We build low-voltage distribution boards and need a three-pole fuse switch disconnector for NH1 fuse links, to protect, switch and isolate a feeder.
It is screwed upright to a flat mounting plate and sold without links.

1. Volume is 30,000 a year. Production cost should be at most €35 each.
2. Rating: 690 V AC, 250 A, AC-22B to EN 60947-3, with 50 kA conditional fault current. Insulation 1000 V, impulse 8 kV, pollution degree 3.
3. It takes every NH1 link to IEC 60269-2: 135 ± 2.5 mm over blades of 6 x 20 mm, body up to 75 x 52 x 53 mm, grip lugs 62 mm apart inside, 23 W each. Drawing one link may take at most 350 N.
4. Cables of 10 to 150 mm² arrive with M10 lugs, tightened to 32 Nm. Terminals stand 175 mm apart, as on a standard base, because our cables are cut to that.
5. It shows through a cut-out 186 mm wide in our plastic front covers. Height is at most 340 mm, and depth from the plate at most 125 mm. The installer uses four M6 screws.
6. One person switches all three poles with one hand and at most 400 N. The unit must withstand a 400 N pull in every position, also when locked and when fully open.
7. Trained staff change links without tools while the supply is live. Live parts stay finger-safe (IP20), also with the links out.
8. When off, it shows a visible gap and stays off by itself. If the hand lets go halfway with three links in, nothing may break.
9. Voltage can be tested at both ends of each link without switching off.
10. It cannot be switched off by accident, and can be wire-sealed when on.

# The design

Positions are given across the poles (X), up from the middle of the links (Y) and out from the mounting plate (Z), in mm.

## What the links and the hand demand

- **Contact force.** Each link is held by four leaf faces. I aim for 135 N a face. With friction of 0.3 to 0.5, drawing a link takes 4 x 135 x 0.3 to 0.5 = 160 to 270 N, under the 350 N allowed.
- **Current.** I hold the copper to 3.5 A/mm², so 250 A needs about 71 mm².
- **Insulation.** 8 kV asks for 8 mm of air. 1000 V at pollution degree 3 asks for 16 mm of creepage on polyamide.
- **Heat.** Three links give 69 W, and I estimate about 20 W more in copper and joints. The housing must breathe.

## The links do the switching

| Choice | Taken | Alternative, and why it loses |
|---|---|---|
| Moving contact | the links, carried in a lid | A separate switch in series needs more contacts. One contact is 61 long, and 306 + 61 = 367, over the 340 limit. It also costs more copper |
| Motion | lid hinged at its lower end | Pulled straight out, three links need up to 3 x 270 = 810 N, twice what one hand may give |
| Handle | bar across a scoop in the lid | A bar in front of the lid needs 25 of finger room and 12 of bar: 110 + 37 = 147, over the 125 limit |
| Pole pitch | 57 | 60 would put 8 of air between the largest links, but leaves the hinge arms about 2 thick instead of 5 within the 186 cut-out |

The pivot lies 104 below the middle of the links. The jaws are 159 and 49 from it, and the bar 239. At the highest friction each jaw holds 135 N, so the hand pulls 3 x 135 x (159 + 49) / 239 = about 350 N.

## Jaws that keep their grip when hot

Contact and terminal strap are one copper stamping, 3 thick. The strap is 25 wide: 75 mm², or 3.3 A/mm². The two leaves together have at least 83 mm² where they lean. All six contacts are alike, with no brazed joint, which serves the cost aim.

Copper relaxes when warm, so a stainless spring outside the leaves supplies about four fifths of the force. The leaves rest 4.4 apart and toe in by 1.3 degrees. A 6 mm blade spreads them until they lie flat on it.

Each M10 nut sits in a blind hexagonal well with walls at least 4 thick, so the installer needs one spanner. The 25 long bolt leaves 10 for the cable lug.

## An arc at the upper jaws only

The upper blades move 159 / 49 = 3.2 times as fast as the lower ones and part first. Only the upper guard therefore needs arc chutes, which saves half the plates. Each chute holds four steel plates, 2 apart. A cowl in the upper shroud turns the gas into that pole's cable room, away from the hand.

## Five millimetres between live end plates

The largest bodies are 52 wide, so their end plates stand 57 - 52 = 5 apart. Out of partitions fixed to the base the links would rise during the swing, with 5 of air against 8. Those between the links therefore hang in the lid and swing with them. They reach at least 8 past the end plates and are 1.6 thick at the tip, so the way round is 2 x 8.2 + 1.6 = 18.

When shut, they land on low partitions on the base, which rise again between the jaws. The guards have slots for them, 4 to 5 wide, too narrow for a finger. Barriers in the shrouds and fins on the upper guard carry the separation on. The fins stand 1.5 clear of the swinging partitions, and the switching test must show that no arc strikes through there.

## Hanging, stopping and locking the lid

Two 11 mm pivots and two 10 mm guide pins run in slots and curved tracks in the side walls. The lid stops at 76 degrees, where its weight holds it and the lower blades stand about 32 from their jaws. Lifted 25, it comes off without tools.

A thumb slide moves 4 sideways and draws a bolt out of one side wall. A sealing wire passes it only when locked. Two snap latches also hold the lid shut.

## Changing and testing links

A retainer in the lid holds each link by ledges behind its grip lugs. Only 2 is free between body and lug head, so a ledge is 1.5 thick with 0.25 of play on each side. A sprung catch locks the upper lug. Each window slides 8 to bring its probe holes over openings to the link.

Guards with narrow blade slots stay over the jaws when the lid is off.

## Materials and processes at 30,000 a year

| Pieces | Material | Process | What it asks of the shape |
|---|---|---|---|
| Base, lid, handle | PA6-GF30 V0 | injection moulding with side slides | 0.5 degree draft, tracks and pins along the slides |
| Guards, retainers, lock slide and bolt | PA6-GF30 V0 | injection moulding | hooks and ledges clear along the pull; one slide for the chutes |
| Shrouds | PA6 V0, unfilled, for snap tongues and break-outs | injection moulding with slides | scored panels |
| Windows | smoked PC V0 | injection moulding, polished | even wall |
| Contacts | copper ETP, silver plated | progressive die | inner bend radius of one thickness |
| Jaw springs | stainless 301 | strip formed on a multi-slide | wide radii |
| Arc plates | steel DC01, zinc plated | blanking | barbs cut in the same stroke |
| Label | PC film | die cutting | plain outline |

Bought parts are M10 x 25 bolts, M10 nuts, DIN 6796 washers and tapping screws of 4.2 and 2.9.

## Order of assembly

1. Drop the nuts into the base.
2. Slide a spring on each contact, seat the pair and drive two screws.
3. Fit washers and terminal bolts.
4. Press the arc plates into the upper guard and snap both guards on.
5. Clip on the shrouds and stick on the label.
6. Fit windows, retainers, handle and lock to the lid.
7. Hook the lid in, shut it unlocked, then lock it.

## Check against the brief

| Need | Verdict |
|---|---|
| 1. Cost | Not costed; a costing against €35 has to come before release. Links as moving contacts, one-piece contacts and chutes on one side serve it |
| 2. Switching, fault current, heating | To be tested |
| 2. Insulation | 18 round the partitions against 16, shut and during the swing: to be tested |
| 3. Links | Leaves lie wholly on the shortest blade. The largest body clears the guards by an estimated 1.3, but only 0.05 at the worst lug tolerance. That leaves nothing for moulding tolerance, so the guards' walls facing the link must be set back: then to be tested. Withdrawal 160 to 270 N by calculation: to be tested |
| 4. Terminals | 175 apart: met. Room for lugs up to 150 mm² isn't shown: the strap screws' heads come within 16.4 of the bolt's axis, and the largest lug has to be checked against them. **Missed at 32 Nm**: I estimate 78 MPa under the nut's corners, above my aim of 66. A nut 15 high would bring it to 78 x 8.4 / 15 = 44, and the well is 20 deep; which nut to buy, and lower rests for it, have to be worked out. The model that follows still has plain nuts, 8.4 high |
| 5. Size | Met: 184 x 306 x 112.2 against 186 x 340 x 125, over fins and thumb ridge; four 7 mm holes |
| 6. Hand force | Opening: about 350 N by calculation, without the latches. Closing, where the blades must also wedge the leaves apart, has still to be worked out against 400 N. Both to be tested |
| 6. 400 N pull | Opening: to be tested; the bar is estimated at 51 MPa, 70 at a rib corner. **Missed fully open**: 400 x 239 / 41.5 / 2 puts 1,150 N on each guide pin, and the stop is sized for 100 N at the handle. The wall in front of each track's end hangs between the thinned ways out, so a steel insert must carry this into the full wall behind the track, and pins and arms have to be worked out for it. **Missed when locked without links**: the bolt holds one side, and the lid twists off at an estimated 80 N. **Missed with links too**: at 0.3 friction it takes about 80 + 350 x 0.3 / 0.5 = 290 N. The slide must also draw a second bolt, out of the other side wall, through a lever that reverses its motion; both bolts have to be worked out for 400 N. The model that follows has neither the inserts nor the second bolt yet, and both hold up its release |
| 7. Link change | No tools: met. IP20 to be tested; a test finger stays an estimated 0.9 from the jaws. **Missed at the arc plates**: it can touch them. They are connected to nothing, but through the blade slots only about 6 of air parts them from the live jaws, against 8, so the plates must sit out of the finger's reach |
| 8. Off position | Gap about 32 against 8 of air, held by the lid's weight at 76 degrees: met. Lid let fall: to be tested; the track's end wall will yield locally, so the inserts under 6 must take this blow too. Steel yields less, which makes it harder on pins and arms: they have to be worked out for it as well |
| 9. Voltage test | To be tested, through the windows: the sprung catch covers about half of the opening over the upper lug |
| 10. Lock and seal | Deliberate release and wire seal: met; strength as under 6 |

The leaves stand 94 apart, not the 80 of an open NH1 base, so that the links swing clear and fingers stay out. A gauge for open bases will reject them.

design.py (build123d, millimetres) builds the pieces and their assembly, and ends with product, the parts list, where each made piece names the folder of its shop programs. Its other words: bodies: what moves as one, the first standing still; joins: how the copies of a body hold; joints: a tree, each at 0 in the pose drawn; after: joints that move first; holds_by: the pair that keeps a setting, or hand, or load; lifts_off: kept on by its weight, or free to be pulled out; stops: copies that meet at the end of a range; followers: pushed along until they touch; order: each copy with the way it comes from, and how far; show: about six seconds of the product at work; stands: false if it is held, hung or bolted down; mounted: what a wall, door or bench holds; limbs: a latch, tab or flap that bends as part of its piece; yearly: how many are made in a year; spec: the ratings, loads, sizes and flows of such a product; turn: leaves its place by turning; tools: tool points with their payload. Part 1 of 2:

FILE: design.py
"""NH1 fuse switch disconnector: three poles, 250 A, 690 V, for a mounting plate; as sold, without links.

Pieces lie on their backs: X across the poles, Y up from the middle of the links, Z out from the plate.
A size given as a pair is a span (from, to).
"""
from math import cos, degrees, radians, sin, tan

from build123d import *


WALL, PLAY, DRAFT, EDGE_R = 2.5, 0.25, 0.5, 0.8
LEAN = tan(radians(DRAFT))
PITCH = 57
POLES, GAPS = (-PITCH, 0, PITCH), (-PITCH / 2, PITCH / 2)
SCREW_D, SCREW_L, SCREW_HOLE, SCREW_PILOT, SCREW_BOSS = 4.2, 16, 4.5, 3.4, 8.6
CUT, KEEP = Mode.SUBTRACT, Mode.INTERSECT

# NH1 link to IEC 60269-2. At this height its body swings out as far at one end as at the other
BLADE_T, BLADE_Z = 6, 50
BODY_Z, LUG_Z = (BLADE_Z - 15, BLADE_Z + 38), (BLADE_Z + 40, BLADE_Z + 50)

# Base. Its side walls have tracks at both ends; the lid hangs in the lower ones
BASE_X, BASE_Y, BASE_Z, SIDE_X = 92, 115, 69, 87.3
THROUGH_SIDE = BASE_X - SIDE_X + 1
FLOOR_Z, RIB, WEB_T, SPRUE_PAD_D = (3, 5.5), 2, 3.5, 6
PARTITION_T, PARTITION_Y, PARTITION_Z = 3.2, 49.5, BODY_Z[0] - 8  # low between the links, where the lid's partitions land
PARTITION_STEPS = ((-1, PARTITION_Y + 1), PARTITION_Z), ((PARTITION_Y, 74), 70.5), ((PARTITION_Y, BASE_Y - 0.5), 59.5)  # (span, height)
FIXING_D, FIXING_PITCH = 7, (2 * PITCH, 50)  # four M6 screws to the plate
PIVOT, PIVOT_D, PIVOT_SLOT = (-104, 57.5), 11, 19.5
GUIDE_R, GUIDE_D, GUIDE_ANGLE, OPEN = 41.5, 10, -84.5, 76
TRACK_END, LIFT, WAY_OUT_W, WAY_OUT_X, MOUTH = -42, 25, 15, 90.5, 2
GUIDE_WAY_X, GUIDE_WAY_Y, GUIDE_WAY_R, TRACK_END_R = 90, (-47, -29.5), 1, 5
FIELD_DEPTH, FIELD_Y, FIELD_Z, SECTOR_Z, TRACK_RIM = 1.8, 101, (3, 42), 49, 8.5
SEAT, SEAT_D, SEAT_DEPTH, SEAT_HOLE, SEAT_RIM = (55, 25.5), 17, 3.4, 7, 21
PANEL_Y, PANEL_Z, LAND_Y, LAND_Z, EYE, EYE_D = 41, 18, 38, 13, (12.5, 7.5), (4, 9)
VENT_L, VENT_W, VENT_PITCH, VENT_COLUMNS = 19.5, 3, 10, ((34.2, 7), (56.7, 6))
VENT_NOTCHES = (((18, 26), (24.3, 29)), ((18, 26.5), (62.5, 67)))
RIM_FIELD, LATCH_WINDOW = ((47, 67.5), (59, 67)), ((32, 40), (59, 65))
SMALL_POCKETS = (((94, 99), (3, 9)), ((40, 43), (4, 11)))
DIMPLE, DIMPLE_D = (66, 5.5), 8
PIP_Y, PIP_Z, PIP_HOLE = 110, (26.5, 64), 3

# Contacts: NH1 base to IEC 60269-2, for blades 6 x 20 and M10 cable lugs, of half-hard strip
COPPER_T, STRAP_Z, STRAP_W = 3, 22, 25
FOOT_Y, JAW_Y = (40, 58), (47, 63.5)  # the clips' feet stand 80 apart; their leaves lean back out of a finger's reach
JAW_RISE, JAW_SKEW, JAW_ANGLE, JAW_FACE, FLARE_ANGLE, FLARE = 13, (0.5, 9), 70, 11, 35, 4.5
JAW_TOE_IN = 1.3  # degrees: the jaw rests 4.4 open, and a blade spreads it until its faces lie flat
JAW_CLOSING = 1  # degrees of that by which the spring draws each leaf in from its formed shape
TAIL_W, TAIL_Y, TAIL_R, TAIL_PLAY, TERMINAL_Y, TERMINAL_HOLE = 36, (63.5, 101), 2, 0.1, 87.5, 10.5
STRAP_SCREWS = ((-7.5, 68.5), (7.5, 68.5))
SPRING_T, SPRING_W, SPRING_R, SPRING_GAP = 1.6, 15, 6.4, 10.65
SPRING_RISE, SPRING_ANGLE, SPRING_TIP, SPRING_PRELOAD = 12, 55, 3, 6.5
BOLT_D, BOLT_L, HEX_AF, HEAD_H, NUT_H, NUT_WALL = 10, 25, 16, 6.4, 8.4, 4.4
WASHER_D, WASHER_T, WASHER_H = 23, 2.5, 3.2

# Contact guards and arc chutes
GUARD_X, GUARD_Y, GUARD_Z, GUARD_T, SCREEN_T = 80.7, (41, 76.5), BLADE_Z + 23, 2, 1.5
PLINTH_Y, PLINTH_Z, LEAD_IN = 38, BODY_Z[0] - 1.5, 1.2
BLADE_SLOT_W, BLADE_SLOT_Y = BLADE_T + 2 * PLAY, 74.7
HOOK_Y, BARB, BARB_H = (56, 70), 0.8, 2.6
CHUTE_X, CHUTE_Y, CHUTE_Z, CHUTE_ROOM = 13.5, 45, 89.8, (73.2, 88)
PLATE_W, PLATE_T, PLATE_Y, PLATE_NOTCH, THROAT_Y = 23, 1.5, (46.7, GUARD_Y[1]), (11, 8), 70
PLATE_PLAY, PLATE_BARB, PLATE_BARB_L, PLATE_BARBS = 0.1, 0.3, 2, (71, 74.5)
PLATE_R, PLATE_LEVELS = 1, (74.5, 78, 81.5, 85)

# Terminal shrouds
SHROUD_T, SHROUD_Y, SHROUD_BACK, UPPER_END, LOWER_END = 2, 95, 1, 164, 134
APRON_Y, UPPER_APRON_X, SKIRT_Z = 74.6, 79.3, 7  # aprons and skirts shut the terminals in
LAP_X, LAP_Y, LAP_Z = 31.4, 108, 54  # the phase barriers lap the base's partitions
COWL_Y = (GUARD_Y[1] + PLAY, 82, 102)
RECESS_X, RECESS_Y, RECESS_Z, AIR_SLOT, AIR_SLOT_PITCH = 71.5, (110, 154), 62, (13, 3.5), 15
TONGUE_X, TONGUE_Y, TONGUE_Z, TONGUE_ROOT = (84.4, 87), (107.5, 113.7), (20, 33), 125
PIP_W, PIP_FLAT, PIP_CATCH, PIP_RAMPS = 1.6, 0.5, 0.7, (30, 50)  # ramps on and off
GROOVE_W, GROOVE_DEPTH, EDGE_BAND = 1.2, 0.8, 5
NOTCH_X, NOTCH_W, NOTCH_L, NOTCH_Z = 80, (12, 7), 8, 66.5
BREAK_X, BREAK_Z, ARCH_Z, DASH_L, DASH_PITCH = (13, 22), (30, 44), (50, 58), 8, 10
FIN_H, FIN_Z, FIN_FIELD = 4, (20, 30), (10, 30)
LABEL_X, LABEL_Y, LABEL_T, NAIL_NOTCH = (-70, -8), (104, 124), 0.5, (10, 5)

# Lid and handle
LID_X, LID_Y, LID_Z, CHIN_Y = 90.5, (-86, 119), (74.5, 110), -80
FRONT, FRAME_Z = LID_Z[1], LID_Z[1] - WALL
SCOOP, SCOOP_R, SCOOP_X, SCOOP_TIP = (135, FRONT), 36, 70, (151, 66)
OPENING_X, OPENING_Y, SILL_Z = 24, 74, 104
ARM_X, ARM_R, ARM_Y, HUB_R, GAP_Z = 86.5, 48, (-85.5, -52), 9, 51.5  # hinge arms
PIN_X, PIN_BORE, PIN_CHAMFER, COLLAR_D, COLLAR_H = 90.15, 4, 0.6, 16, 0.4
GUIDE_X, GUIDE_CHAMFER = GUIDE_WAY_X - 0.35, 0.2
LATCH_T, LATCH_Y, LATCH_Z, LATCH_PIP_R, LATCH_CATCH, LATCH_LEAD = 1.3, (30.4, 43.6), 59, 3, 0.8, (2.3, 6)
TOOTH_H, DETENT = 1.3, 0.5  # of the detents of lock and windows
BOSSES, BOSS_D, BOSS_BORE, BOSS_HOLE, BORE_FLOOR = ((-71, 91.5), (75, 91.5)), 20.5, 15.5, 8, 4
POCKET_Y, POCKET_Z, SPOKES = ((-90, -49), (66.5, 83.5)), (77, FRONT), ((-75.5, 80), (-66, 103.5))
POCKET_X = ((81.1, 83.5), (82.3, 84.5))  # their floors; the lower one runs on into the hinge arm
LID_RIB_T, LID_RIB_Z, LID_RIB_Y, RETAINER_SCREW_Y, RETAINER_SCREW_L = 3, 95, 80.5, 81, 13
# Partition between the links, 8 or more past their live end plates; its upper edge is cut back to swing clear
LINK_PARTITION = ((-45.5, PARTITION_Z), (45, PARTITION_Z), (48, 50), (48, LID_RIB_Z + 1), (-45.5, LID_RIB_Z + 1))
CHEEK_ARC, BAR_Y, BAR_Z, BAR_STEP, TIP_R = ((118, 79), (135, 90), (150.7, FRONT)), 130, 97.5, 0.5, 3
HANDLE_SCREW, HANDLE_SEAT_Z, CUP_D = (80.2, 111), 92, (9, 13)

# Windows
PANE_Z, WINDOW_TRAVEL = FRAME_Z + 0.2, 8
PROBE_Y, PROBE_D, PROBE_LEAD, SEAL_Y, SEAL_D = (63, 41, -25, -46), 6, 10, -66.5, (2.5, 6)
GRIP_Y, GRIP_RIBS, GRIP_H = (16, 32.5), 12, 0.8
RUNNER_X, RUNNER_Y, RUNNER_Z = (21.5, 25.6), ((8, 21), (-38.5, -29)), (105.6, 107.3)
PROBE_PAD, PANE_RIB_Y = ((4, 34.5), (7, 44), (2, 46.5)), (-64, -62)

# Fuse retainers: seats for the grip lugs of an NH1 link to IEC 60269-2
CAGE_X, CAGE_Y, CAGE_T, BAND_Y = 25, (-77, 73.5), 2.8, 66.5
WAIST_X, WAIST_Y = 23.7, -44  # the lower end passes between the hinge arms
EAR_X, EAR_Y, EAR_Z = 9, 86, (94, 96.5)
LEDGE_Z, LUG_NECK, LUG_HEAD = (BODY_Z[1] + PLAY, LUG_Z[0] - PLAY), 6.6, 11  # for heads 10 wide on necks of 6
UPPER_SLOT, LOWER_SLOT, WELL_Z, LIP_Y = (30.5, 36), (-37.2, -27.5), LEDGE_Z[1] + 2, CHIN_Y - 1
RAIL_X, UPPER_Y, LOWER_Y, LEG_Y, RAIL_STEP = 12.5, (9, 44), (-41, -23), -59, (17.5, 5)
WELL = ((4.5, 22.5), (7.5, 27.5), (RAIL_X + RIB, 27.5), (RAIL_X + RIB, UPPER_Y[1]))
VEE, VEE_EYE = ((2.8, 32.5), (2.8, 36.5), (5, 44), (15, 61), (15, 68)), ((2.5, 50), (8, 62), (8, 68))
VEE_T, VEE_SLOPE = 1.8, 8
CATCH_Y, CATCH_Z, CATCH_W = (33.8, 47), LUG_Z[1] - 2.7, 3
RELEASE_X, RELEASE_Y, RELEASE_Z = 6, (46.5, 48.7), 92
LEAF_X, LEAF_Y, LEAF_TOOTH_X, LEAF_TOOTH_L = (-RAIL_X, 9), (18, 21), 6, 4
PRONG_X, PRONG_Y, PRONG_Z, PRONG_W = 8, -13, 92, (4.6, 2)

# Lock slide and its bolt
SLIDE_X, SLIDE_Y, SLIDE_Z, LOCK_TRAVEL, SEAL_X = (47.2, 86.8), (82.5, 96), (109, 111.2), 4, 50.5
SEAL_EYE_Y = ((78, 81), (83, 86))  # the wire passes behind the bar between these slots
STUD_X, STUD_Y, STUD_D = (64, 75), 91.3, 6
LOCK_SCREW_D, LOCK_SCREW_L, LOCK_HOLE, LOCK_PILOT = 2.9, 9.5, 3.2, 2.3
LOCK_X, LOCK_Y, LOCK_Z, LOCK_NOSE_Z = (58, 86.3), (86.3, 96.3), (98, 101.5), (56, 63)
GUSSET_T, GUSSET_X, LOCK_PIP_X, LOCK_LEAF_T, NOSE_X, NOSE_LEAD = 1.8, (77.5, 83.6), 40, 2, 90.6, (0.5, 0.4)


def span(us, vs, mode=Mode.ADD, r=0):
    """A rectangle over two spans, with corners of radius r."""
    size = abs(us[1] - us[0]), abs(vs[1] - vs[0])
    with Locations((sum(us) / 2, sum(vs) / 2)):
        return RectangleRounded(*size, r, mode=mode) if r else Rectangle(*size, mode=mode)


def about(middle, width):
    return middle - width / 2, middle + width / 2


def both(half):
    return -half, half


def wider(pair, by):
    return pair[0] - by, pair[1] + by


def symmetric(half):
    """The corners of an outline, from those of its right half going up."""
    return [*half, *[(-x, y) for x, y in reversed(half)]]


def pad(xs, ys, zs, mode=Mode.ADD, draft=DRAFT):
    """A block that narrows from the first Z to the second."""
    root = Plane.XY.offset(zs[0])
    with BuildSketch(root) as plan:
        span(xs, ys)
    body = extrude(plan.sketch, abs(zs[1] - zs[0]), taper=draft, mode=Mode.PRIVATE)
    return add(body if zs[1] > zs[0] else body.mirror(root), mode=mode)


def block(xs, ys, zs, mode=Mode.ADD):
    return pad(xs, ys, zs, mode, 0)


def pins(places, d, zs, mode=Mode.ADD, draft=DRAFT):
    """Round bosses or holes that narrow from the first Z to the second."""
    with BuildSketch(Plane.XY.offset(zs[0])) as plan:
        with Locations(*places):
            Circle(d / 2)
    return extrude(plan.sketch, zs[1] - zs[0], taper=draft, mode=mode)


def teeth(plane, tips, length, mode=Mode.ADD):
    """Detent teeth, or their notches, with flanks at 45 degrees."""
    with BuildSketch(plane) as section:
        with Locations(*[(u, z - TOOTH_H) for u, z in tips]):
            RectangleRounded(2, 2, 0.3, rotation=45)
    return extrude(section.sketch, length / 2, both=True, mode=mode)


def swung(r, angle):
    """(Y, Z) of a point at r from the lid's pivot."""
    return PIVOT[0] + r * cos(radians(angle)), PIVOT[1] + r * sin(radians(angle))


def lyre(t, r, rise, angle, gap, face, toe_in=0, flare=0):
    """One arm of a jaw or its spring, as (bend, straight) pairs: up, inward, and up again beside the gap."""
    inward = STRAP_W / 2 + r - gap / 2 - (2 * r + t) * (1 - cos(radians(angle)))
    return [(90 + toe_in, rise), (angle, inward / sin(radians(angle))), (-angle - flare, face)]


JAW_ARM = [*lyre(COPPER_T, COPPER_T, JAW_RISE, JAW_ANGLE, BLADE_T, JAW_FACE, JAW_TOE_IN), (-FLARE_ANGLE, FLARE)]
SPRING_ARM = lyre(SPRING_T, SPRING_R, SPRING_RISE, SPRING_ANGLE, SPRING_GAP, SPRING_TIP, flare=FLARE_ANGLE)


def bent_section(arm, t, r):
    """A strip of thickness t, bent up to both sides of a floor as wide as the strap; its underside is at 0."""
    with BuildSketch(Plane.XZ) as section:
        with BuildLine():
            tips = []
            for side in both(t / 2):
                edge = Line((0, t / 2 + side), (STRAP_W / 2, t / 2 + side))
                for angle, straight in arm:
                    edge = JernArc(edge @ 1, edge % 1, r + t / 2 - (side if angle > 0 else -side), angle)
                    edge = Line(edge @ 1, edge @ 1 + (edge % 1) * straight)
                tips.append(edge @ 1)
            Line(*tips)
            Line((0, 0), (0, t))
        make_face()
        mirror(about=Plane.YZ)
    return section.sketch


GUIDE_SHUT, GUIDE_OPEN = swung(GUIDE_R, GUIDE_ANGLE), swung(GUIDE_R, GUIDE_ANGLE + OPEN - degrees(PLAY / GUIDE_R))
SIDE_ROOT_X = SIDE_X - BASE_Z * LEAN
GUARD_SPREAD = (GUARD_Z - FLOOR_Z[1]) * LEAN
GUARD_FOOT = (GUARD_X + GUARD_SPREAD, wider(GUARD_Y, GUARD_SPREAD), FLOOR_Z[1])
SCOOP_EDGE = (LID_Y[1], FRONT - (SCOOP_R**2 - (SCOOP[0] - LID_Y[1]) ** 2) ** 0.5)
VEE_PLANE = Plane(Location((0, BAND_Y, FRAME_Z - 0.3), (VEE_SLOPE, 0, 0)) * Pos(0, -BAND_Y))
RUNNER_WAYS = [(low - WINDOW_TRAVEL, high + PLAY) for low, high in RUNNER_Y]
STUDS = [(x, STUD_Y) for x in STUD_X]
SEATS = [Location((pole, 0, 0), (0, 0, turn)) for turn in (0, 180) for pole in POLES]


def rim_grooves():
    """Flared grooves inside the side walls: the lid's pins leave by the lower ones, and its latches enter above."""
    half, throat, r = WAY_OUT_W / 2, BASE_Z - MOUTH, PIVOT_D / 2 + PLAY
    ways, floor = (PIVOT[0] + LIFT, sum(LATCH_Y) / 2), GUIDE_OPEN[1] - GUIDE_D / 2 - PLAY
    with BuildPart() as grooves:
        with BuildSketch(Plane.YZ.offset(BASE_X)):
            with Locations((ways[0], 0)):
                Polygon(*symmetric([(r, PIVOT[1] - r + 0.1), (half, throat)]), align=None)
            fillet(vertices().group_by(Axis.Y)[0].sort_by(Axis.X)[-1], r)
            with Locations(*[(y, 0) for y in ways]):
                Polygon(*symmetric([(half, throat), (half + MOUTH - 0.2, BASE_Z)]), align=None)
        extrude(amount=-THROUGH_SIDE)
        pad((0, WAY_OUT_X), both(BASE_Y), (BASE_Z, 0), KEEP)
        pad((SIDE_ROOT_X - 1, WAY_OUT_X), about(ways[1], WAY_OUT_W), (BASE_Z, floor))
        # The guide pin's groove is shallower and rounded, for the wall beside it carries the open stop
        with BuildSketch(Plane.XY.offset(BASE_Z)):
            span((GUARD_X, GUIDE_WAY_X), GUIDE_WAY_Y, r=GUIDE_WAY_R)
        extrude(amount=floor - BASE_Z, taper=DRAFT)
        # Bevels that lead the arms and their pins in
        pad((SIDE_X - 2, SIDE_X + LEAD_IN), (2 - SHROUD_Y, -LATCH_Y[0]), (BASE_Z, throat), draft=35)
        for y in ways:
            pad((SIDE_X, WAY_OUT_X + 0.6), about(y, WAY_OUT_W), (BASE_Z, throat), draft=25)
        pad((GUARD_X, WAY_OUT_X + 0.6), wider(GUIDE_WAY_Y, 1), (BASE_Z, throat - MOUTH), draft=25)
        # Seam round the blank in the unused upper way out, which is moulded shut
        with BuildSketch(Plane.XY.offset(BASE_Z)):
            blank = about(-PIVOT[0] - LIFT, WAY_OUT_W)
            span((SIDE_ROOT_X, WAY_OUT_X), blank)
            span((0, WAY_OUT_X - GROOVE_W), wider(blank, -GROOVE_W), CUT)
        extrude(amount=-GROOVE_DEPTH)
        mirror(about=Plane.YZ)
    return grooves.part


def make_base():
    with BuildPart() as seat:  # carries one contact and traps its nut
        rise = (FLOOR_Z[1], STRAP_Z)
        spring = wider(about(sum(JAW_Y) / 2, SPRING_W), PLAY)
        for y in (FOOT_Y[0] + RIB + 0.2, spring[0]):
            pad(about(0, STRAP_W), (y - RIB, y), rise)
        pad(about(0, RIB), (spring[1], TAIL_Y[1]), rise)
        pad(about(0, RIB), wider(spring, 1), (FLOOR_Z[1], STRAP_Z - SPRING_T - 0.1))
        x, y = STRAP_SCREWS[1]  # webs box the bosses to the nut's well, against the spanner's torque
        cheek = TAIL_W / 2 + TAIL_PLAY - (STRAP_Z - FLOOR_Z[1]) * LEAN
        for s in both(1):  # cheeks that keep the strap in line
            pad((s * cheek, s * (cheek + RIB)), (y - WEB_T, TAIL_Y[1]), (FLOOR_Z[1], STRAP_Z + COPPER_T - 0.3))
        for web in (y, TERMINAL_Y):
            pad(both(cheek + 1), about(web, WEB_T), rise)
        for side in both(x):
            pad(about(side, WEB_T), (y, TERMINAL_Y), rise)
        pins(STRAP_SCREWS, SCREW_BOSS, rise)
        pins(STRAP_SCREWS, SCREW_PILOT, rise[::-1], CUT)
        for af, zs, mode in ((HEX_AF + 2 * NUT_WALL, (0, STRAP_Z), Mode.ADD), (HEX_AF + 0.4, (STRAP_Z, RIB), CUT)):
            with BuildSketch(Plane.XY.offset(zs[0])):
                with Locations((0, TERMINAL_Y)):
                    RegularPolygon(af / 2, 6, major_radius=False)
            well = extrude(amount=zs[1] - zs[0], taper=DRAFT, mode=mode)
        for s in both(1):
            pad((s * (BOLT_D / 2 + 0.5), s * BOLT_D), about(TERMINAL_Y, RIB), (RIB, STRAP_Z - NUT_H - 0.1))
    with BuildPart() as base:
        # The lower right quarter: side wall, stepped for the shroud
        pad((SIDE_ROOT_X, BASE_X + 1), (-BASE_Y, 1), (0, BASE_Z))
        block((0, BASE_X), (-BASE_Y, 0), (0, BASE_Z), KEEP)
        block((0, BASE_X), (-BASE_Y, PLAY - SHROUD_Y), (BASE_Z - SHROUD_T, BASE_Z), CUT)
        # Slot for the lid's pivot and track for its guide pin; the loaded corners are rounded
        with BuildSketch(Plane.YZ.offset(BASE_X)):
            with Locations(PIVOT):
                Circle(PIVOT_D / 2 + PLAY)
            span((PIVOT[0], PIVOT[0] + PIVOT_SLOT), about(PIVOT[1], PIVOT_D + 2 * PLAY))
            with BuildLine(mode=Mode.PRIVATE) as track:
                RadiusArc(GUIDE_SHUT, GUIDE_OPEN, -GUIDE_R)
            SlotArc(track.edge(), GUIDE_D + 2 * PLAY)
            span((GUIDE_OPEN[0], TRACK_END), about(GUIDE_OPEN[1], GUIDE_D + 2 * PLAY))
            slot_end = [v for v in vertices() if round(v.X, 3) == PIVOT[0] + PIVOT_SLOT and v.Y > PIVOT[1]]
            back, front = vertices().group_by(Axis.X)[-1].sort_by(Axis.Y)
            fillet([*slot_end, back], RIB)
            fillet(vertices().sort_by_distance(front)[0], TRACK_END_R)
        extrude(amount=-THROUGH_SIDE, taper=DRAFT, mode=CUT)
        mirror(about=Plane.XZ, mode=Mode.REPLACE)
        # The track's square end and the field in the rim are shallow, for here the wall carries the open stop
        with BuildSketch(Plane.YZ.offset(BASE_X)):
            span((-TRACK_END, -GUIDE_OPEN[0]), about(GUIDE_OPEN[1], GUIDE_D + 2 * PLAY), r=RIB)
            span(*RIM_FIELD, r=1.5)
        extrude(amount=-GROOVE_DEPTH, taper=DRAFT, mode=CUT)
        # The upper right quarter: floor, ribs behind it, partition, and the wall's other openings
        block((0, SIDE_X), (0, BASE_Y - 0.2), FLOOR_Z)
        for y in (RIB / 4, JAW_Y[0], BASE_Y - 1.5):
            block((0, SIDE_X), (max(y - RIB / 2, 0), y + RIB / 2), (0, FLOOR_Z[0]))
        block(about(GAPS[1], RIB), (0, BASE_Y - 1), (0, FLOOR_Z[0]))
        for ys, height in PARTITION_STEPS:
            pad(about(GAPS[1], PARTITION_T), ys, (FLOOR_Z[1], height))
        fixing = [(FIXING_PITCH[0] / 2, FIXING_PITCH[1] / 2)]
        pins(fixing, 2 * FIXING_D, (FLOOR_Z[0], 0))
        pins(fixing, FIXING_D, (FLOOR_Z[1], 0), CUT, 0)
        block((GUARD_X - 2 * SCREEN_T, GUARD_FOOT[0] + 0.1), wider(HOOK_Y, PLAY), FLOOR_Z, CUT)
        with BuildSketch(Plane.YZ.offset(BASE_X)):
            span(*LATCH_WINDOW)
            with Locations(SEAT):
                Circle(SEAT_HOLE / 2)
            with Locations(*[(PIP_Y, z) for z in PIP_Z]):
                Circle(PIP_HOLE / 2)
        extrude(amount=-THROUGH_SIDE, taper=DRAFT, mode=CUT)
        with BuildSketch(Plane.YZ.offset(BASE_X)):
            with Locations(SEAT):
                Circle(SEAT_D / 2)
        extrude(amount=-SEAT_DEPTH, mode=CUT)
        split(bisect_by=Plane.XZ, keep=Keep.BOTTOM)
        mirror(about=Plane.XZ)
        # Vents
        with BuildSketch(Plane.YZ.offset(BASE_X)):
            for notch in VENT_NOTCHES:
                span(*notch)
            mirror(about=Plane.YZ)
            for z, count in VENT_COLUMNS:
                with Locations((0, z)), GridLocations(VENT_PITCH, 0, count, 1):
                    SlotOverall(VENT_L, VENT_W, rotation=90)
        extrude(amount=-THROUGH_SIDE, taper=DRAFT, mode=CUT)
        # Sunk fields, which leave rims round tracks and seats
        with BuildSketch(Plane.YZ.offset(BASE_X)):
            span((0, FIELD_Y), (0, SECTOR_Z))
            with Locations((-PIVOT[0], PIVOT[1])):
                Circle(GUIDE_R - TRACK_RIM, mode=KEEP)
            fillet(vertices(), 1.5)
            mirror(about=Plane.YZ)
        with BuildSketch(Plane.YZ.offset(BASE_X)):
            span((0, FIELD_Y), FIELD_Z)
            span((0, PANEL_Y), (PANEL_Z, BASE_Z), CUT)
            for centre, r in (((-PIVOT[0], PIVOT[1]), GUIDE_R + TRACK_RIM - 0.5), (SEAT, SEAT_RIM / 2)):
                with Locations(centre):
                    Circle(r, mode=CUT)
            mirror(about=Plane.YZ)
            span((LAND_Y, BASE_Y), (0, LAND_Z), CUT, 2)
            with Locations((EYE[0], FIELD_Z[0])):
                SlotCenterPoint((0, 0), (0, EYE[1] - FIELD_Z[0]), EYE_D[1], mode=CUT)
        extrude(amount=-FIELD_DEPTH, mode=CUT)
        with BuildSketch(Plane.YZ.offset(BASE_X)):
            for pocket in SMALL_POCKETS:
                span(*pocket)
            for centre, d in ((EYE, EYE_D[0]), (DIMPLE, DIMPLE_D)):
                with Locations(centre):
                    Circle(d / 2)
        extrude(amount=-SEAT_DEPTH, mode=CUT)
        mirror(about=Plane.YZ)
        add(rim_grooves(), mode=CUT)
        pins([(0, 0)], SPRUE_PAD_D, (FLOOR_Z[0], 0))
        with Locations(*SEATS):
            add(well, mode=CUT)
            add(seat.part)
    return base.part


def make_contact():
    """Jaw, as its spring holds it, and strap in one: 75 mm2 or more from lug to blade; the underside is at 0."""
    with BuildPart() as contact:
        extrude(bent_section(JAW_ARM, COPPER_T, COPPER_T), JAW_Y[1], dir=(0, 1, 0))
        with BuildSketch(Plane.YZ):
            levels = ((FOOT_Y, 0), (FOOT_Y, 2 * COPPER_T + JAW_SKEW[0]), (JAW_Y, 2 * COPPER_T + JAW_SKEW[1]), (JAW_Y, GUARD_Z))
            Polygon(*[(ys[1], z) for ys, z in levels], *[(ys[0], z) for ys, z in levels[::-1]], align=None)
        extrude(amount=STRAP_W, both=True, mode=KEEP)
        with BuildSketch():
            span(about(0, STRAP_W), (FOOT_Y[0], TAIL_Y[0]))
            span(about(0, TAIL_W), TAIL_Y, r=TAIL_R)
            with Locations((0, TERMINAL_Y)):
                Circle(TERMINAL_HOLE / 2, mode=CUT)
            with Locations(*STRAP_SCREWS):
                Circle(SCREW_HOLE / 2, mode=CUT)
        extrude(amount=COPPER_T)
    return contact.part


def make_jaw_spring():
    """Gives the contact force, by a crown on the middle of each face; its flared tips take the wedge that fits it."""
    with BuildPart() as spring:
        extrude(bent_section(SPRING_ARM, SPRING_T, SPRING_R), SPRING_W / 2, both=True)
    return spring.part


def guard_body(inset, roof):
    """A guard's outside, or what lies inset within its walls; the plinth passes under the link."""
    x, ys, foot_z = GUARD_FOOT
    with BuildPart() as body:
        pad(both(x - inset), wider(ys, -inset), (foot_z, GUARD_Z - roof))
        pad(both(x - inset), (PLINTH_Y + inset, JAW_Y[0]), (foot_z, PLINTH_Z - inset))
    return body.part


def guard_passages():
    """The ways for the partitions, and for the shroud, whose apron slides under the guard's roof."""
    x, ys, foot_z = GUARD_FOOT
    with BuildPart() as passages:
        pad(both(x + 2), (APRON_Y - 0.9, ys[1] + 5), (foot_z, BASE_Z + PLAY))
        for gap in GAPS:
            pad(about(gap, PARTITION_T + 2), (PLINTH_Y - 5, PARTITION_Y), (foot_z, GUARD_Z))
    return passages.part


def blade_slots(top, reach):
    """Slots that lead the blades in and are too narrow for a fingertip to reach the jaws."""
    low, throat = BLADE_Z - 1.5, top - 1
    half = BLADE_SLOT_W / 2 + (throat - low) * LEAN
    with BuildPart() as slots:
        with BuildSketch(Plane.XZ), GridLocations(PITCH, 0, 3, 1):
            Polygon(*symmetric([(BLADE_SLOT_W / 2, low), (half, throat), (half + 0.9, top)]), align=None)
        extrude(amount=-reach)
    return slots.part


def guard_hood():
    """A hood over one row of jaws, open toward the terminals"""
    x, _, foot_z = GUARD_FOOT
    with BuildPart() as hood:
        add(guard_body(0, 0))
        chamfer(edges().group_by(Axis.Z)[-1].sort_by(Axis.Y)[:3], LEAD_IN)
        add([guard_body(SCREEN_T, GUARD_T), guard_passages()], mode=CUT)
        # Hooks that snap under the floor of the base
        with BuildSketch(Plane.XZ.offset(-HOOK_Y[1])):
            catch, tip = FLOOR_Z[0] - 0.05, FLOOR_Z[0] - BARB_H
            Polygon((x - SCREEN_T, foot_z), (x - SCREEN_T, tip), (x - 0.4, tip), (x + BARB, catch - 0.5),
                    (x + BARB, catch), (x, catch), (x, foot_z), align=None)
            mirror(about=Plane.YZ)
        extrude(amount=HOOK_Y[1] - HOOK_Y[0])
    return hood.part


def make_lower_guard():
    with BuildPart() as guard:
        add(guard_hood())
        add(blade_slots(GUARD_Z, BLADE_SLOT_Y), mode=CUT)
    return guard.part


def make_upper_guard():
    """The same hood with an arc chute over each jaw, which blows into a cowl of the shroud"""
    mouth, root = Plane.XZ.offset(-PLATE_Y[1]), GUARD_Z - 1
    with BuildPart() as groove:  # wide at its mouth; only its end pinches the plate's tip
        length = PLATE_Y[1] - PLATE_Y[0]
        with BuildSketch(Plane.YZ), Locations((PLATE_Y[0], 0)):
            ends = ((0, 0), (RIB, 0), (2 * RIB, PLATE_PLAY), (length, PLATE_PLAY + length * LEAN))
            Polygon(*[(y, -play) for y, play in ends], *[(y, PLATE_T + play) for y, play in ends[::-1]], align=None)
        extrude(amount=PLATE_W / 2 + PLATE_PLAY, both=True)
    with BuildPart() as chute:
        pad(both(CHUTE_X), (CHUTE_Y, PLATE_Y[1]), (root, CHUTE_Z))
        with BuildSketch(mouth):
            span(both(PLATE_W / 2 - 1), CHUTE_ROOM)
        extrude(amount=PLATE_Y[1] - CHUTE_Y - SCREEN_T, taper=DRAFT, mode=CUT)
        with Locations(*[(0, 0, z) for z in PLATE_LEVELS]):
            add(groove.part, mode=CUT)
    with BuildPart() as guard:
        add(guard_hood())
        with GridLocations(PITCH, 0, 3, 1):
            add(chute.part)
        add(blade_slots(CHUTE_Z, THROAT_Y + PLAY), mode=CUT)
        for gap in GAPS:  # fins carry the partitions on between the chutes
            pad(about(gap, SCREEN_T), (PARTITION_Y, GUARD_Y[1] - 0.5), (root, LID_RIB_Z - 0.5))
    return guard.part


def make_arc_plate():
    """Its legs flank the whole jaw and draw the arc to the throat; its barbs bite into the chute's grooves"""
    with BuildPart() as plate:
        with BuildSketch():
            span(about(0, PLATE_W), PLATE_Y)
            Polygon(*symmetric([(PLATE_NOTCH[0] / 2, PLATE_Y[0]), (PLATE_NOTCH[1] / 2, THROAT_Y)]), align=None, mode=CUT)
            fillet(vertices(), PLATE_R)
            with Locations(*[(PLATE_W / 2, y) for y in PLATE_BARBS]):
                Polygon((0, -PLATE_BARB_L), (PLATE_BARB, 0), (0, 0), align=None)
            mirror(about=Plane.YZ)
        extrude(amount=PLATE_T)
    return plate.part


def shroud_tongue():
    """A long leaf inside the base's wall; its pip clicks into the small hole, and a firm pull draws it out"""
    under, crest = BASE_Z - SHROUD_T, SIDE_ROOT_X + PIP_Z[0] * LEAN + PIP_CATCH
    with BuildPart() as tongue:
        pad(TONGUE_X, (TONGUE_Y[0], TONGUE_ROOT + 1), (under, TONGUE_Z[0]))
        block(TONGUE_X, TONGUE_Y, (TONGUE_Z[1], under), CUT)
        with BuildSketch(Plane.XY.offset(PIP_Z[0])):
            foot = sum(TONGUE_X) / 2
            on, off = [(crest - foot) / tan(radians(ramp)) for ramp in PIP_RAMPS]
            Polygon((foot, PIP_Y - on), (crest, PIP_Y), (crest, PIP_Y + PIP_FLAT), (foot, PIP_Y + PIP_FLAT + off), align=None)
            span((0, BASE_X), wider(TONGUE_Y, -0.5), KEEP)
        extrude(amount=PIP_W / 2, both=True)
    return tongue.part


def shroud(end, apron_x):
    """The hood over three terminals, reaching to Y = end; hinge arm or lock bolt pass beside its apron."""
    under = BASE_Z - SHROUD_T
    with BuildPart() as hood:
        block((0, BASE_X), (SHROUD_Y, end), (SHROUD_BACK, BASE_Z))
        fillet([e for e in edges() if e.center().X > 0.1 and e.center().Y > BASE_Y - 1 and e.center().Z > SHROUD_T], EDGE_R)
        block((0, apron_x), (APRON_Y, SHROUD_Y), (under, BASE_Z))
        block((apron_x, SIDE_X), (SHROUD_Y, LOCK_Y[1] + 0.7), (under, BASE_Z), CUT)
        pad((-1, BASE_X - SHROUD_T), (0, end - SHROUD_T), (0, under), CUT)
        pad((-1, BASE_X + 1), (0, BASE_Y + 2 * PLAY), (0, under), CUT)
        # Skirt beside the outer terminal, its rib to the flank, and phase barrier
        t = SHROUD_T + 0.2
        pad((apron_x - t, apron_x), (APRON_Y, TONGUE_ROOT + WALL), (under, SKIRT_Z))
        pad((apron_x - 1, BASE_X - 1), (TONGUE_ROOT, TONGUE_ROOT + WALL), (under, TONGUE_Z[0]))
        chamfer([e for e in edges().group_by(Axis.Z)[-1] if abs(e.center().X - apron_x) < 0.01], LEAD_IN)
        pad(about(LAP_X, t), (LAP_Y, end - 1), (under, SKIRT_Z))
        pad(about(LAP_X, t), (BASE_Y, end - 1), (under, SHROUD_BACK))
        pad(about(LAP_X, t), (APRON_Y, BASE_Y), (under, LAP_Z))
        add(shroud_tongue())
        # Band along the front edge, and notches for a panel frame
        block((0, BASE_X - SHROUD_T), about(end - EDGE_BAND, 1), (BASE_Z - 0.4, BASE_Z), CUT)
        pad(about(NOTCH_X, NOTCH_W[0] + SHROUD_T), (end - NOTCH_L - SHROUD_T, end - 1), (under, NOTCH_Z - SHROUD_T))
        with BuildSketch(Plane.XY.offset(BASE_Z)):
            with Locations((NOTCH_X, end)):
                Polygon(*symmetric([(NOTCH_W[1] / 2, -NOTCH_L), (NOTCH_W[0] / 2, 0)]), align=None)
        extrude(amount=NOTCH_Z - BASE_Z, mode=CUT)
        block(about(NOTCH_X, NOTCH_W[1]), about(end - NOTCH_L / 2, GROOVE_W), (NOTCH_Z - SHROUD_T, NOTCH_Z), CUT)
        mirror(about=Plane.YZ)
        # Break-out panels for the cables, and two finger fins between them
        face = Plane.XZ.offset(-end)
        with BuildSketch(face):
            with BuildLine(mode=Mode.PRIVATE):
                arches = [ThreePointArc((-x, BREAK_Z[1]), (0, z), (x, BREAK_Z[1])) for x, z in zip(BREAK_X, ARCH_Z)]
            with GridLocations(PITCH, 0, 3, 1):
                for arch in arches:
                    SlotArc(arch, GROOVE_W)
                span(both(BREAK_X[1]), about(BREAK_Z[0], GROOVE_W))
                for x in both(BREAK_X[1]):
                    span(about(x, GROOVE_W), (0, BREAK_Z[1] - RIB))
            with Locations(*[(gap, FIN_Z[1]) for gap in GAPS]):
                Rectangle(*FIN_FIELD)
                Rectangle(*[side - 2 * GROOVE_W for side in FIN_FIELD], mode=CUT)
        extrude(amount=GROOVE_DEPTH, mode=CUT)
        with BuildSketch(face):
            with Locations(*[(pole, BREAK_Z[1] / 2) for pole in POLES]), GridLocations(2 * BREAK_X[0], DASH_PITCH, 2, 4):
                Rectangle(GROOVE_W, DASH_L)
        extrude(amount=SHROUD_T + 1, mode=CUT)
        with BuildSketch(face):
            for gap in GAPS:
                span(about(gap, RIB), FIN_Z)
        extrude(amount=-FIN_H, taper=2)
    return hood.part


def cowl_body(inset):
    """A cowl's outside, or what lies inset within it, open toward the chute and toward the terminal."""
    mouth, knee, toe = COWL_Y
    under, top, back = BASE_Z - SHROUD_T, CHUTE_Z - inset, inset / 2
    with BuildPart() as body:
        with BuildSketch(Plane.YZ):
            Polygon((0, under), (toe - 3 * back, under), (knee - back, top), (0, top), align=None)
        extrude(amount=CHUTE_X, both=True)
        pad(both(CHUTE_X - inset), (CHUTE_Y if inset else mouth, toe + 1), (under, CHUTE_Z), KEEP)
    return body.part


def make_upper_shroud():
    with BuildPart() as upper:
        add(shroud(UPPER_END, UPPER_APRON_X))
        # Cowls turn each chute's gas away from the hand, into its own pole's cable room; a rib backs the plates
        for pole in POLES:
            add(Pos(pole, 0) * cowl_body(0))
            add(Pos(pole, 0) * cowl_body(SHROUD_T), mode=CUT)
            pad(about(pole, SCREEN_T), (COWL_Y[0] + 0.2, COWL_Y[1]), (CHUTE_Z - 1, GUARD_Z))
        # Recess for the lid's scoop, with two air slots over each pole
        under = RECESS_Z - SHROUD_T
        pad(both(RECESS_X + SHROUD_T), wider(RECESS_Y, SHROUD_T), (BASE_Z - SHROUD_T, under))
        pad(both(RECESS_X), RECESS_Y, (BASE_Z, RECESS_Z), CUT)
        with BuildSketch(Plane.XY.offset(under)):
            with Locations(*[(pole, RECESS_Y[1] - 0.2 - AIR_SLOT[1] / 2) for pole in POLES]), GridLocations(AIR_SLOT_PITCH, 0, 2, 1):
                Rectangle(*AIR_SLOT)
        extrude(amount=SHROUD_T, mode=CUT)
    return upper.part


def make_lower_shroud():
    with BuildPart() as lower:
        add(shroud(LOWER_END, GUARD_X))
        block(wider(LABEL_X, PLAY), wider(LABEL_Y, PLAY), (BASE_Z - GROOVE_DEPTH, BASE_Z), CUT)
        block(about(sum(LABEL_X) / 2, NAIL_NOTCH[0]), (LABEL_Y[1], LABEL_Y[1] + NAIL_NOTCH[1]), (BASE_Z - 1, BASE_Z), CUT)
    return lower.part


def make_label():
    with BuildPart() as label:
        block(LABEL_X, LABEL_Y, (0, LABEL_T))
    return label.part


def lid_profile(inset):
    """The lid from the side, in (Y, Z), with its chin, front and scoop moved in by inset."""
    with BuildSketch() as profile:
        with BuildLine():
            heel, chin = (LID_Y[0] + inset, LID_Z[0]), (CHIN_Y + inset, FRONT)
            SagittaArc(heel, chin, 1)
            Polyline(heel, (LID_Y[1], LID_Z[0]), (LID_Y[1], FRONT), chin)
        make_face()
        span(LID_Y, (0, FRONT - inset), KEEP)
        with Locations(SCOOP):
            Circle(SCOOP_R + inset, mode=CUT)
    return profile.sketch


def scoop_profile(top, bottom):
    """The scoop where it runs on into the shroud: the band between two depths under its face."""
    with BuildSketch() as profile:
        with BuildLine():
            way = (FRONT - SCOOP_EDGE[1], SCOOP_EDGE[0] - SCOOP[0])
            arcs = [TangentArc(*[(y, z - depth) for y, z in (SCOOP_EDGE, SCOOP_TIP)], tangent=way) for depth in (top, bottom)]
            for end in (0, 1):
                Line(arcs[0] @ end, arcs[1] @ end)
        make_face()
    return profile.sketch


def make_lid():
    with BuildPart() as room:
        extrude(Plane.YZ * lid_profile(WALL), LID_X)
        pad((-1, LID_X - WALL), wider(LID_Y, 1), LID_Z, KEEP)
        for xs, ys in zip(POCKET_X, POCKET_Y):
            pad((xs[0], BASE_X), wider(ys, RIB), LID_Z[::-1], CUT)
    with BuildPart() as lid:
        # The right half: shell and scoop
        extrude(Plane.YZ * lid_profile(0), LID_X)
        fillet(edges().group_by(Axis.X)[-1].sort_by(Axis.Z)[-1], EDGE_R)
        add(room.part, mode=CUT)
        extrude(Plane.YZ * scoop_profile(0, WALL + PLAY), SCOOP_X)
        # Rib between the poles, with the partition that swings with the links: it lands on the base's partition
        with BuildPart():
            with BuildSketch(Plane.YZ):
                span(LID_Y, (LID_RIB_Z, FRONT))
                Polygon((LID_RIB_Y, LID_Z[0]), (LID_Y[1], LID_Z[0]), (LID_Y[1], FRONT), (LID_RIB_Y - 1, FRONT), align=None)
                add(lid_profile(1), mode=KEEP)
                Polygon(*LINK_PARTITION, align=None)
            extrude(amount=PITCH)
            pad(about(GAPS[1], LID_RIB_T), wider(LID_Y, 1), (FRONT, FLOOR_Z[1]), KEEP)
        # Side pockets with their bored bosses
        for (inside, floor), ys, boss in zip(POCKET_X, POCKET_Y, BOSSES):
            with BuildSketch(Plane.YZ.offset(LID_X)):
                span(ys, POCKET_Z)
                add(lid_profile(WALL + 0.5), mode=KEEP)
            extrude(amount=floor - LID_X, taper=1, mode=CUT)
            with BuildSketch(Plane.YZ.offset(floor)), Locations(boss):
                Circle(BOSS_D / 2)
            if boss == BOSSES[0]:
                with BuildSketch(Plane.YZ.offset(floor)), Locations(*SPOKES):
                    Rectangle(2 * RIB, BOSS_HOLE)
            extrude(amount=LID_X - floor, taper=1)
            for d, depth in ((BOSS_BORE, LID_X - inside - BORE_FLOOR), (BOSS_HOLE, LID_X - inside)):
                with BuildSketch(Plane.YZ.offset(LID_X)), Locations(boss):
                    Circle(d / 2)
                extrude(amount=-depth, taper=1, mode=CUT)
        # Hinge arm: guard and skirt back it, so its pins stay in the wall; the gap over its hub clears the shroud
        with BuildPart():
            with BuildSketch(Plane.YZ.offset(ARM_X)):
                with Locations(PIVOT):
                    Circle(ARM_R)
                (y, z), heel = PIVOT, 1 - TONGUE_Y[0]
                Polygon((y - HUB_R, z), (y - HUB_R, z - 2 * HUB_R), (heel, TONGUE_Z[1]), (heel, 0), (0, 0), (0, z),
                        align=None, mode=KEEP)
                span((y + HUB_R, ARM_Y[0]), (GAP_Z, BASE_Z), CUT, HUB_R / 2)
                Polygon((ARM_Y[0], z), (y + ARM_R, z), *[(end, LID_Z[0]) for end in ARM_Y[::-1]], align=None)
                with Locations(PIVOT):
                    Circle(HUB_R)
            extrude(amount=POCKET_X[0][0] - ARM_X)
            pad((POCKET_X[0][0], BASE_X), (-LOWER_END, 0), (FRONT, 0), KEEP)
        with BuildSketch(Plane.YZ.offset(ARM_X)), Locations(PIVOT):  # collar that takes up the side play
            Circle(COLLAR_D / 2)
        extrude(amount=COLLAR_H, taper=60)
        for centre, d, tip, lead in ((PIVOT, PIVOT_D, PIN_X, PIN_CHAMFER), (GUIDE_SHUT, GUIDE_D, GUIDE_X, GUIDE_CHAMFER)):
            with BuildSketch(Plane.YZ.offset(ARM_X)), Locations(centre):
                Circle(d / 2)
            extrude(amount=tip - ARM_X)
            chamfer(edges(Select.LAST).group_by(Axis.X)[-1], lead)
        with BuildSketch(Plane.YZ.offset(PIN_X)), Locations(PIVOT, GUIDE_SHUT):
            Circle(PIN_BORE / 2)
        extrude(amount=POCKET_X[0][1] - PIN_X, taper=DRAFT, mode=CUT)
        # Latch: its tapered end finds the groove in the rim, and its pip clicks into the small window
        with BuildPart():
            with BuildSketch(Plane.YZ.offset(PIN_X)), Locations((sum(LATCH_Y) / 2, 0)):
                half = (LATCH_Y[1] - LATCH_Y[0]) / 2
                Polygon(*symmetric([(half - LATCH_LEAD[0], LATCH_Z), (half - 0.1, LATCH_Z + LATCH_LEAD[1]), (half, LID_Z[0])]), align=None)
            extrude(amount=-LATCH_T)
            pad((PIN_X - LATCH_T, PIN_X), wider(LATCH_Y, 1), (LID_Z[0], LATCH_Z), KEEP)
        with BuildSketch(Plane.XZ.offset(-sum(LATCH_WINDOW[0]) / 2)):
            with Locations((WAY_OUT_X + LATCH_CATCH - LATCH_PIP_R, LATCH_WINDOW[1][1] - 2.2)):
                Circle(LATCH_PIP_R)
            span((PIN_X - LATCH_T / 2, BASE_X), (0, BASE_Z), KEEP)
        extrude(amount=3, both=True)
        # Cup for the handle's screw
        pins([HANDLE_SCREW], CUP_D[1], (LID_Z[0], HANDLE_SEAT_Z))
        pins([HANDLE_SCREW], CUP_D[0], (LID_Z[0], HANDLE_SEAT_Z - WALL), CUT)
        pins([HANDLE_SCREW], SCREW_HOLE, LID_Z, CUT, 0)
        add(room.part & block((SCOOP_X, LID_X), (SLIDE_Y[1], LID_Y[1]), LID_Z, Mode.PRIVATE), mode=CUT)
        mirror(about=Plane.YZ)
        for pole in POLES:
            pad(about(pole, 2 * OPENING_X), (LID_Y[0], OPENING_Y), (FRONT, SILL_Z), CUT)
        screws = [(pole, RETAINER_SCREW_Y) for pole in POLES]
        pins(screws, SCREW_BOSS, (FRAME_Z, EAR_Z[1]))
        pins(screws, SCREW_PILOT, (EAR_Z[1], FRAME_Z), CUT)
        # Bed of the lock slide, groove and eye for a sealing wire, slots for the studs, a rib beside them, and two detent notches
        block((SLIDE_X[0] - LOCK_TRAVEL, SLIDE_X[1]), wider(SLIDE_Y, PLAY), (SLIDE_Z[0], FRONT), CUT)
        block(about(SEAL_X, GROOVE_W), (OPENING_Y, SLIDE_Y[1] + 1.5), (FRONT - GROOVE_DEPTH, FRONT), CUT)
        with BuildSketch(Plane.XY.offset(FRAME_Z)):
            for ys in SEAL_EYE_Y:
                span(about(SEAL_X, GROOVE_W), ys)
            with Locations(*[(x - LOCK_TRAVEL / 2, STUD_Y) for x in STUD_X]):
                SlotOverall(STUD_D + LOCK_TRAVEL, STUD_D + 2 * PLAY)
        extrude(amount=WALL, mode=CUT)
        pad((PITCH + EAR_X + 0.5, POCKET_X[1][0] + 0.5), about(LOCK_Y[0] - 1.4, RIB), (FRAME_Z, LOCK_Z[0]))
        teeth(Plane.XZ.offset(-STUD_Y), [(LOCK_PIP_X - way, FRAME_Z + DETENT) for way in (0, LOCK_TRAVEL)], STUD_D, CUT)
    return lid.part


def cheek_profile():
    with BuildSketch() as profile:
        with BuildLine():
            ThreePointArc(*CHEEK_ARC)
            Polyline(CHEEK_ARC[2], (0, FRONT), (0, CHEEK_ARC[0][1]), CHEEK_ARC[0])
        make_face()
        fillet(vertices().sort_by(Axis.X)[-1], TIP_R)
        with Locations(SCOOP):
            Circle(SCOOP_R - 0.1, mode=KEEP)
    return profile.sketch


def bar_profile(inset):
    with BuildSketch() as profile:
        add(cheek_profile())
        span((BAR_Y, UPPER_END), (BAR_Z, FRONT), KEEP, 5)
        offset(amount=-inset)
    return profile.sketch


def bar_core():
    with BuildPart() as core:
        extrude(Plane.YZ.offset(LID_X) * bar_profile(RIB), -LID_X, taper=DRAFT)
    return core.part


def make_handle():
    with BuildPart() as handle:
        # The right cheek, which sits in the lid's scoop, and half the bar, cored from its end
        extrude(Plane.YZ.offset(SCOOP_X) * cheek_profile(), LID_X - SCOOP_X)
        fillet(edges().group_by(Axis.X)[-1].sort_by(Axis.Z)[-1], EDGE_R)
        pad((SCOOP_X, BASE_X), (0, UPPER_END), LID_Z[::-1], KEEP)
        extrude(Plane.YZ * bar_profile(BAR_STEP), LID_X - 1)
        add(bar_core(), mode=CUT)
        # The cheek is cored from behind, round its ribbed screw boss
        pad((SCOOP_X + WALL, LID_X - WALL), (0, BAR_Y), (LID_Z[0], FRAME_Z), CUT)
        pad((SCOOP_X + WALL, LID_X - WALL), (0, UPPER_END), (LID_Z[0], BAR_Z + BAR_STEP), CUT)
        for x in about(HANDLE_SCREW[0], 2 * WALL):
            pad(about(x, RIB), (HANDLE_SCREW[1] - 7, BAR_Y + 1), (FRAME_Z, HANDLE_SEAT_Z + 0.5))
        pins([HANDLE_SCREW], SCREW_BOSS + 1, (FRAME_Z, HANDLE_SEAT_Z))
        pins([HANDLE_SCREW], SCREW_PILOT, (HANDLE_SEAT_Z, FRAME_Z), CUT)
        mirror(about=Plane.YZ)
    return handle.part


def make_window():
    x = OPENING_X - PLAY
    with BuildPart() as window:
        block(both(x), (CHIN_Y, OPENING_Y - 0.1), (PANE_Z, FRONT))
        # Runners that reach behind the lid's frame
        for ys in RUNNER_Y:
            for s in both(1):
                block((s * RUNNER_X[0], s * x), ys, (RUNNER_Z[0], PANE_Z))
                block((s * x, s * RUNNER_X[1]), ys, RUNNER_Z)
        with BuildSketch(Plane.XY.offset(PANE_Z)):
            Polygon(*symmetric(PROBE_PAD), align=None)
            span(both(RUNNER_X[0]), PANE_RIB_Y)
            with Locations((0, SEAL_Y)):
                Circle(SEAL_D[1] / 2)
        extrude(amount=-0.8)
        # Ribbed thumb pad
        with BuildSketch(Plane.YZ):
            step = (GRIP_Y[1] - GRIP_Y[0]) / GRIP_RIBS
            with Locations((sum(GRIP_Y) / 2, FRONT)), GridLocations(step, 0, GRIP_RIBS, 1):
                Trapezoid(step - 0.1, GRIP_H, 65, align=(Align.CENTER, Align.MIN))
        extrude(amount=x)
        # Probe holes: with the window slid down they stand over the link's lugs and blades
        pins([(0, y) for y in PROBE_Y], PROBE_D, (FRONT, RUNNER_Z[0]), CUT, PROBE_LEAD)
        pins([(0, SEAL_Y)], SEAL_D[0], (FRONT, RUNNER_Z[0]), CUT)
        notches = [(sum(LEAF_Y) / 2 + way, PANE_Z + BARB) for way in (0, WINDOW_TRAVEL)]
        teeth(Plane.YZ.offset(LEAF_TOOTH_X), notches, LEAF_TOOTH_L + 2, CUT)
    return window.part
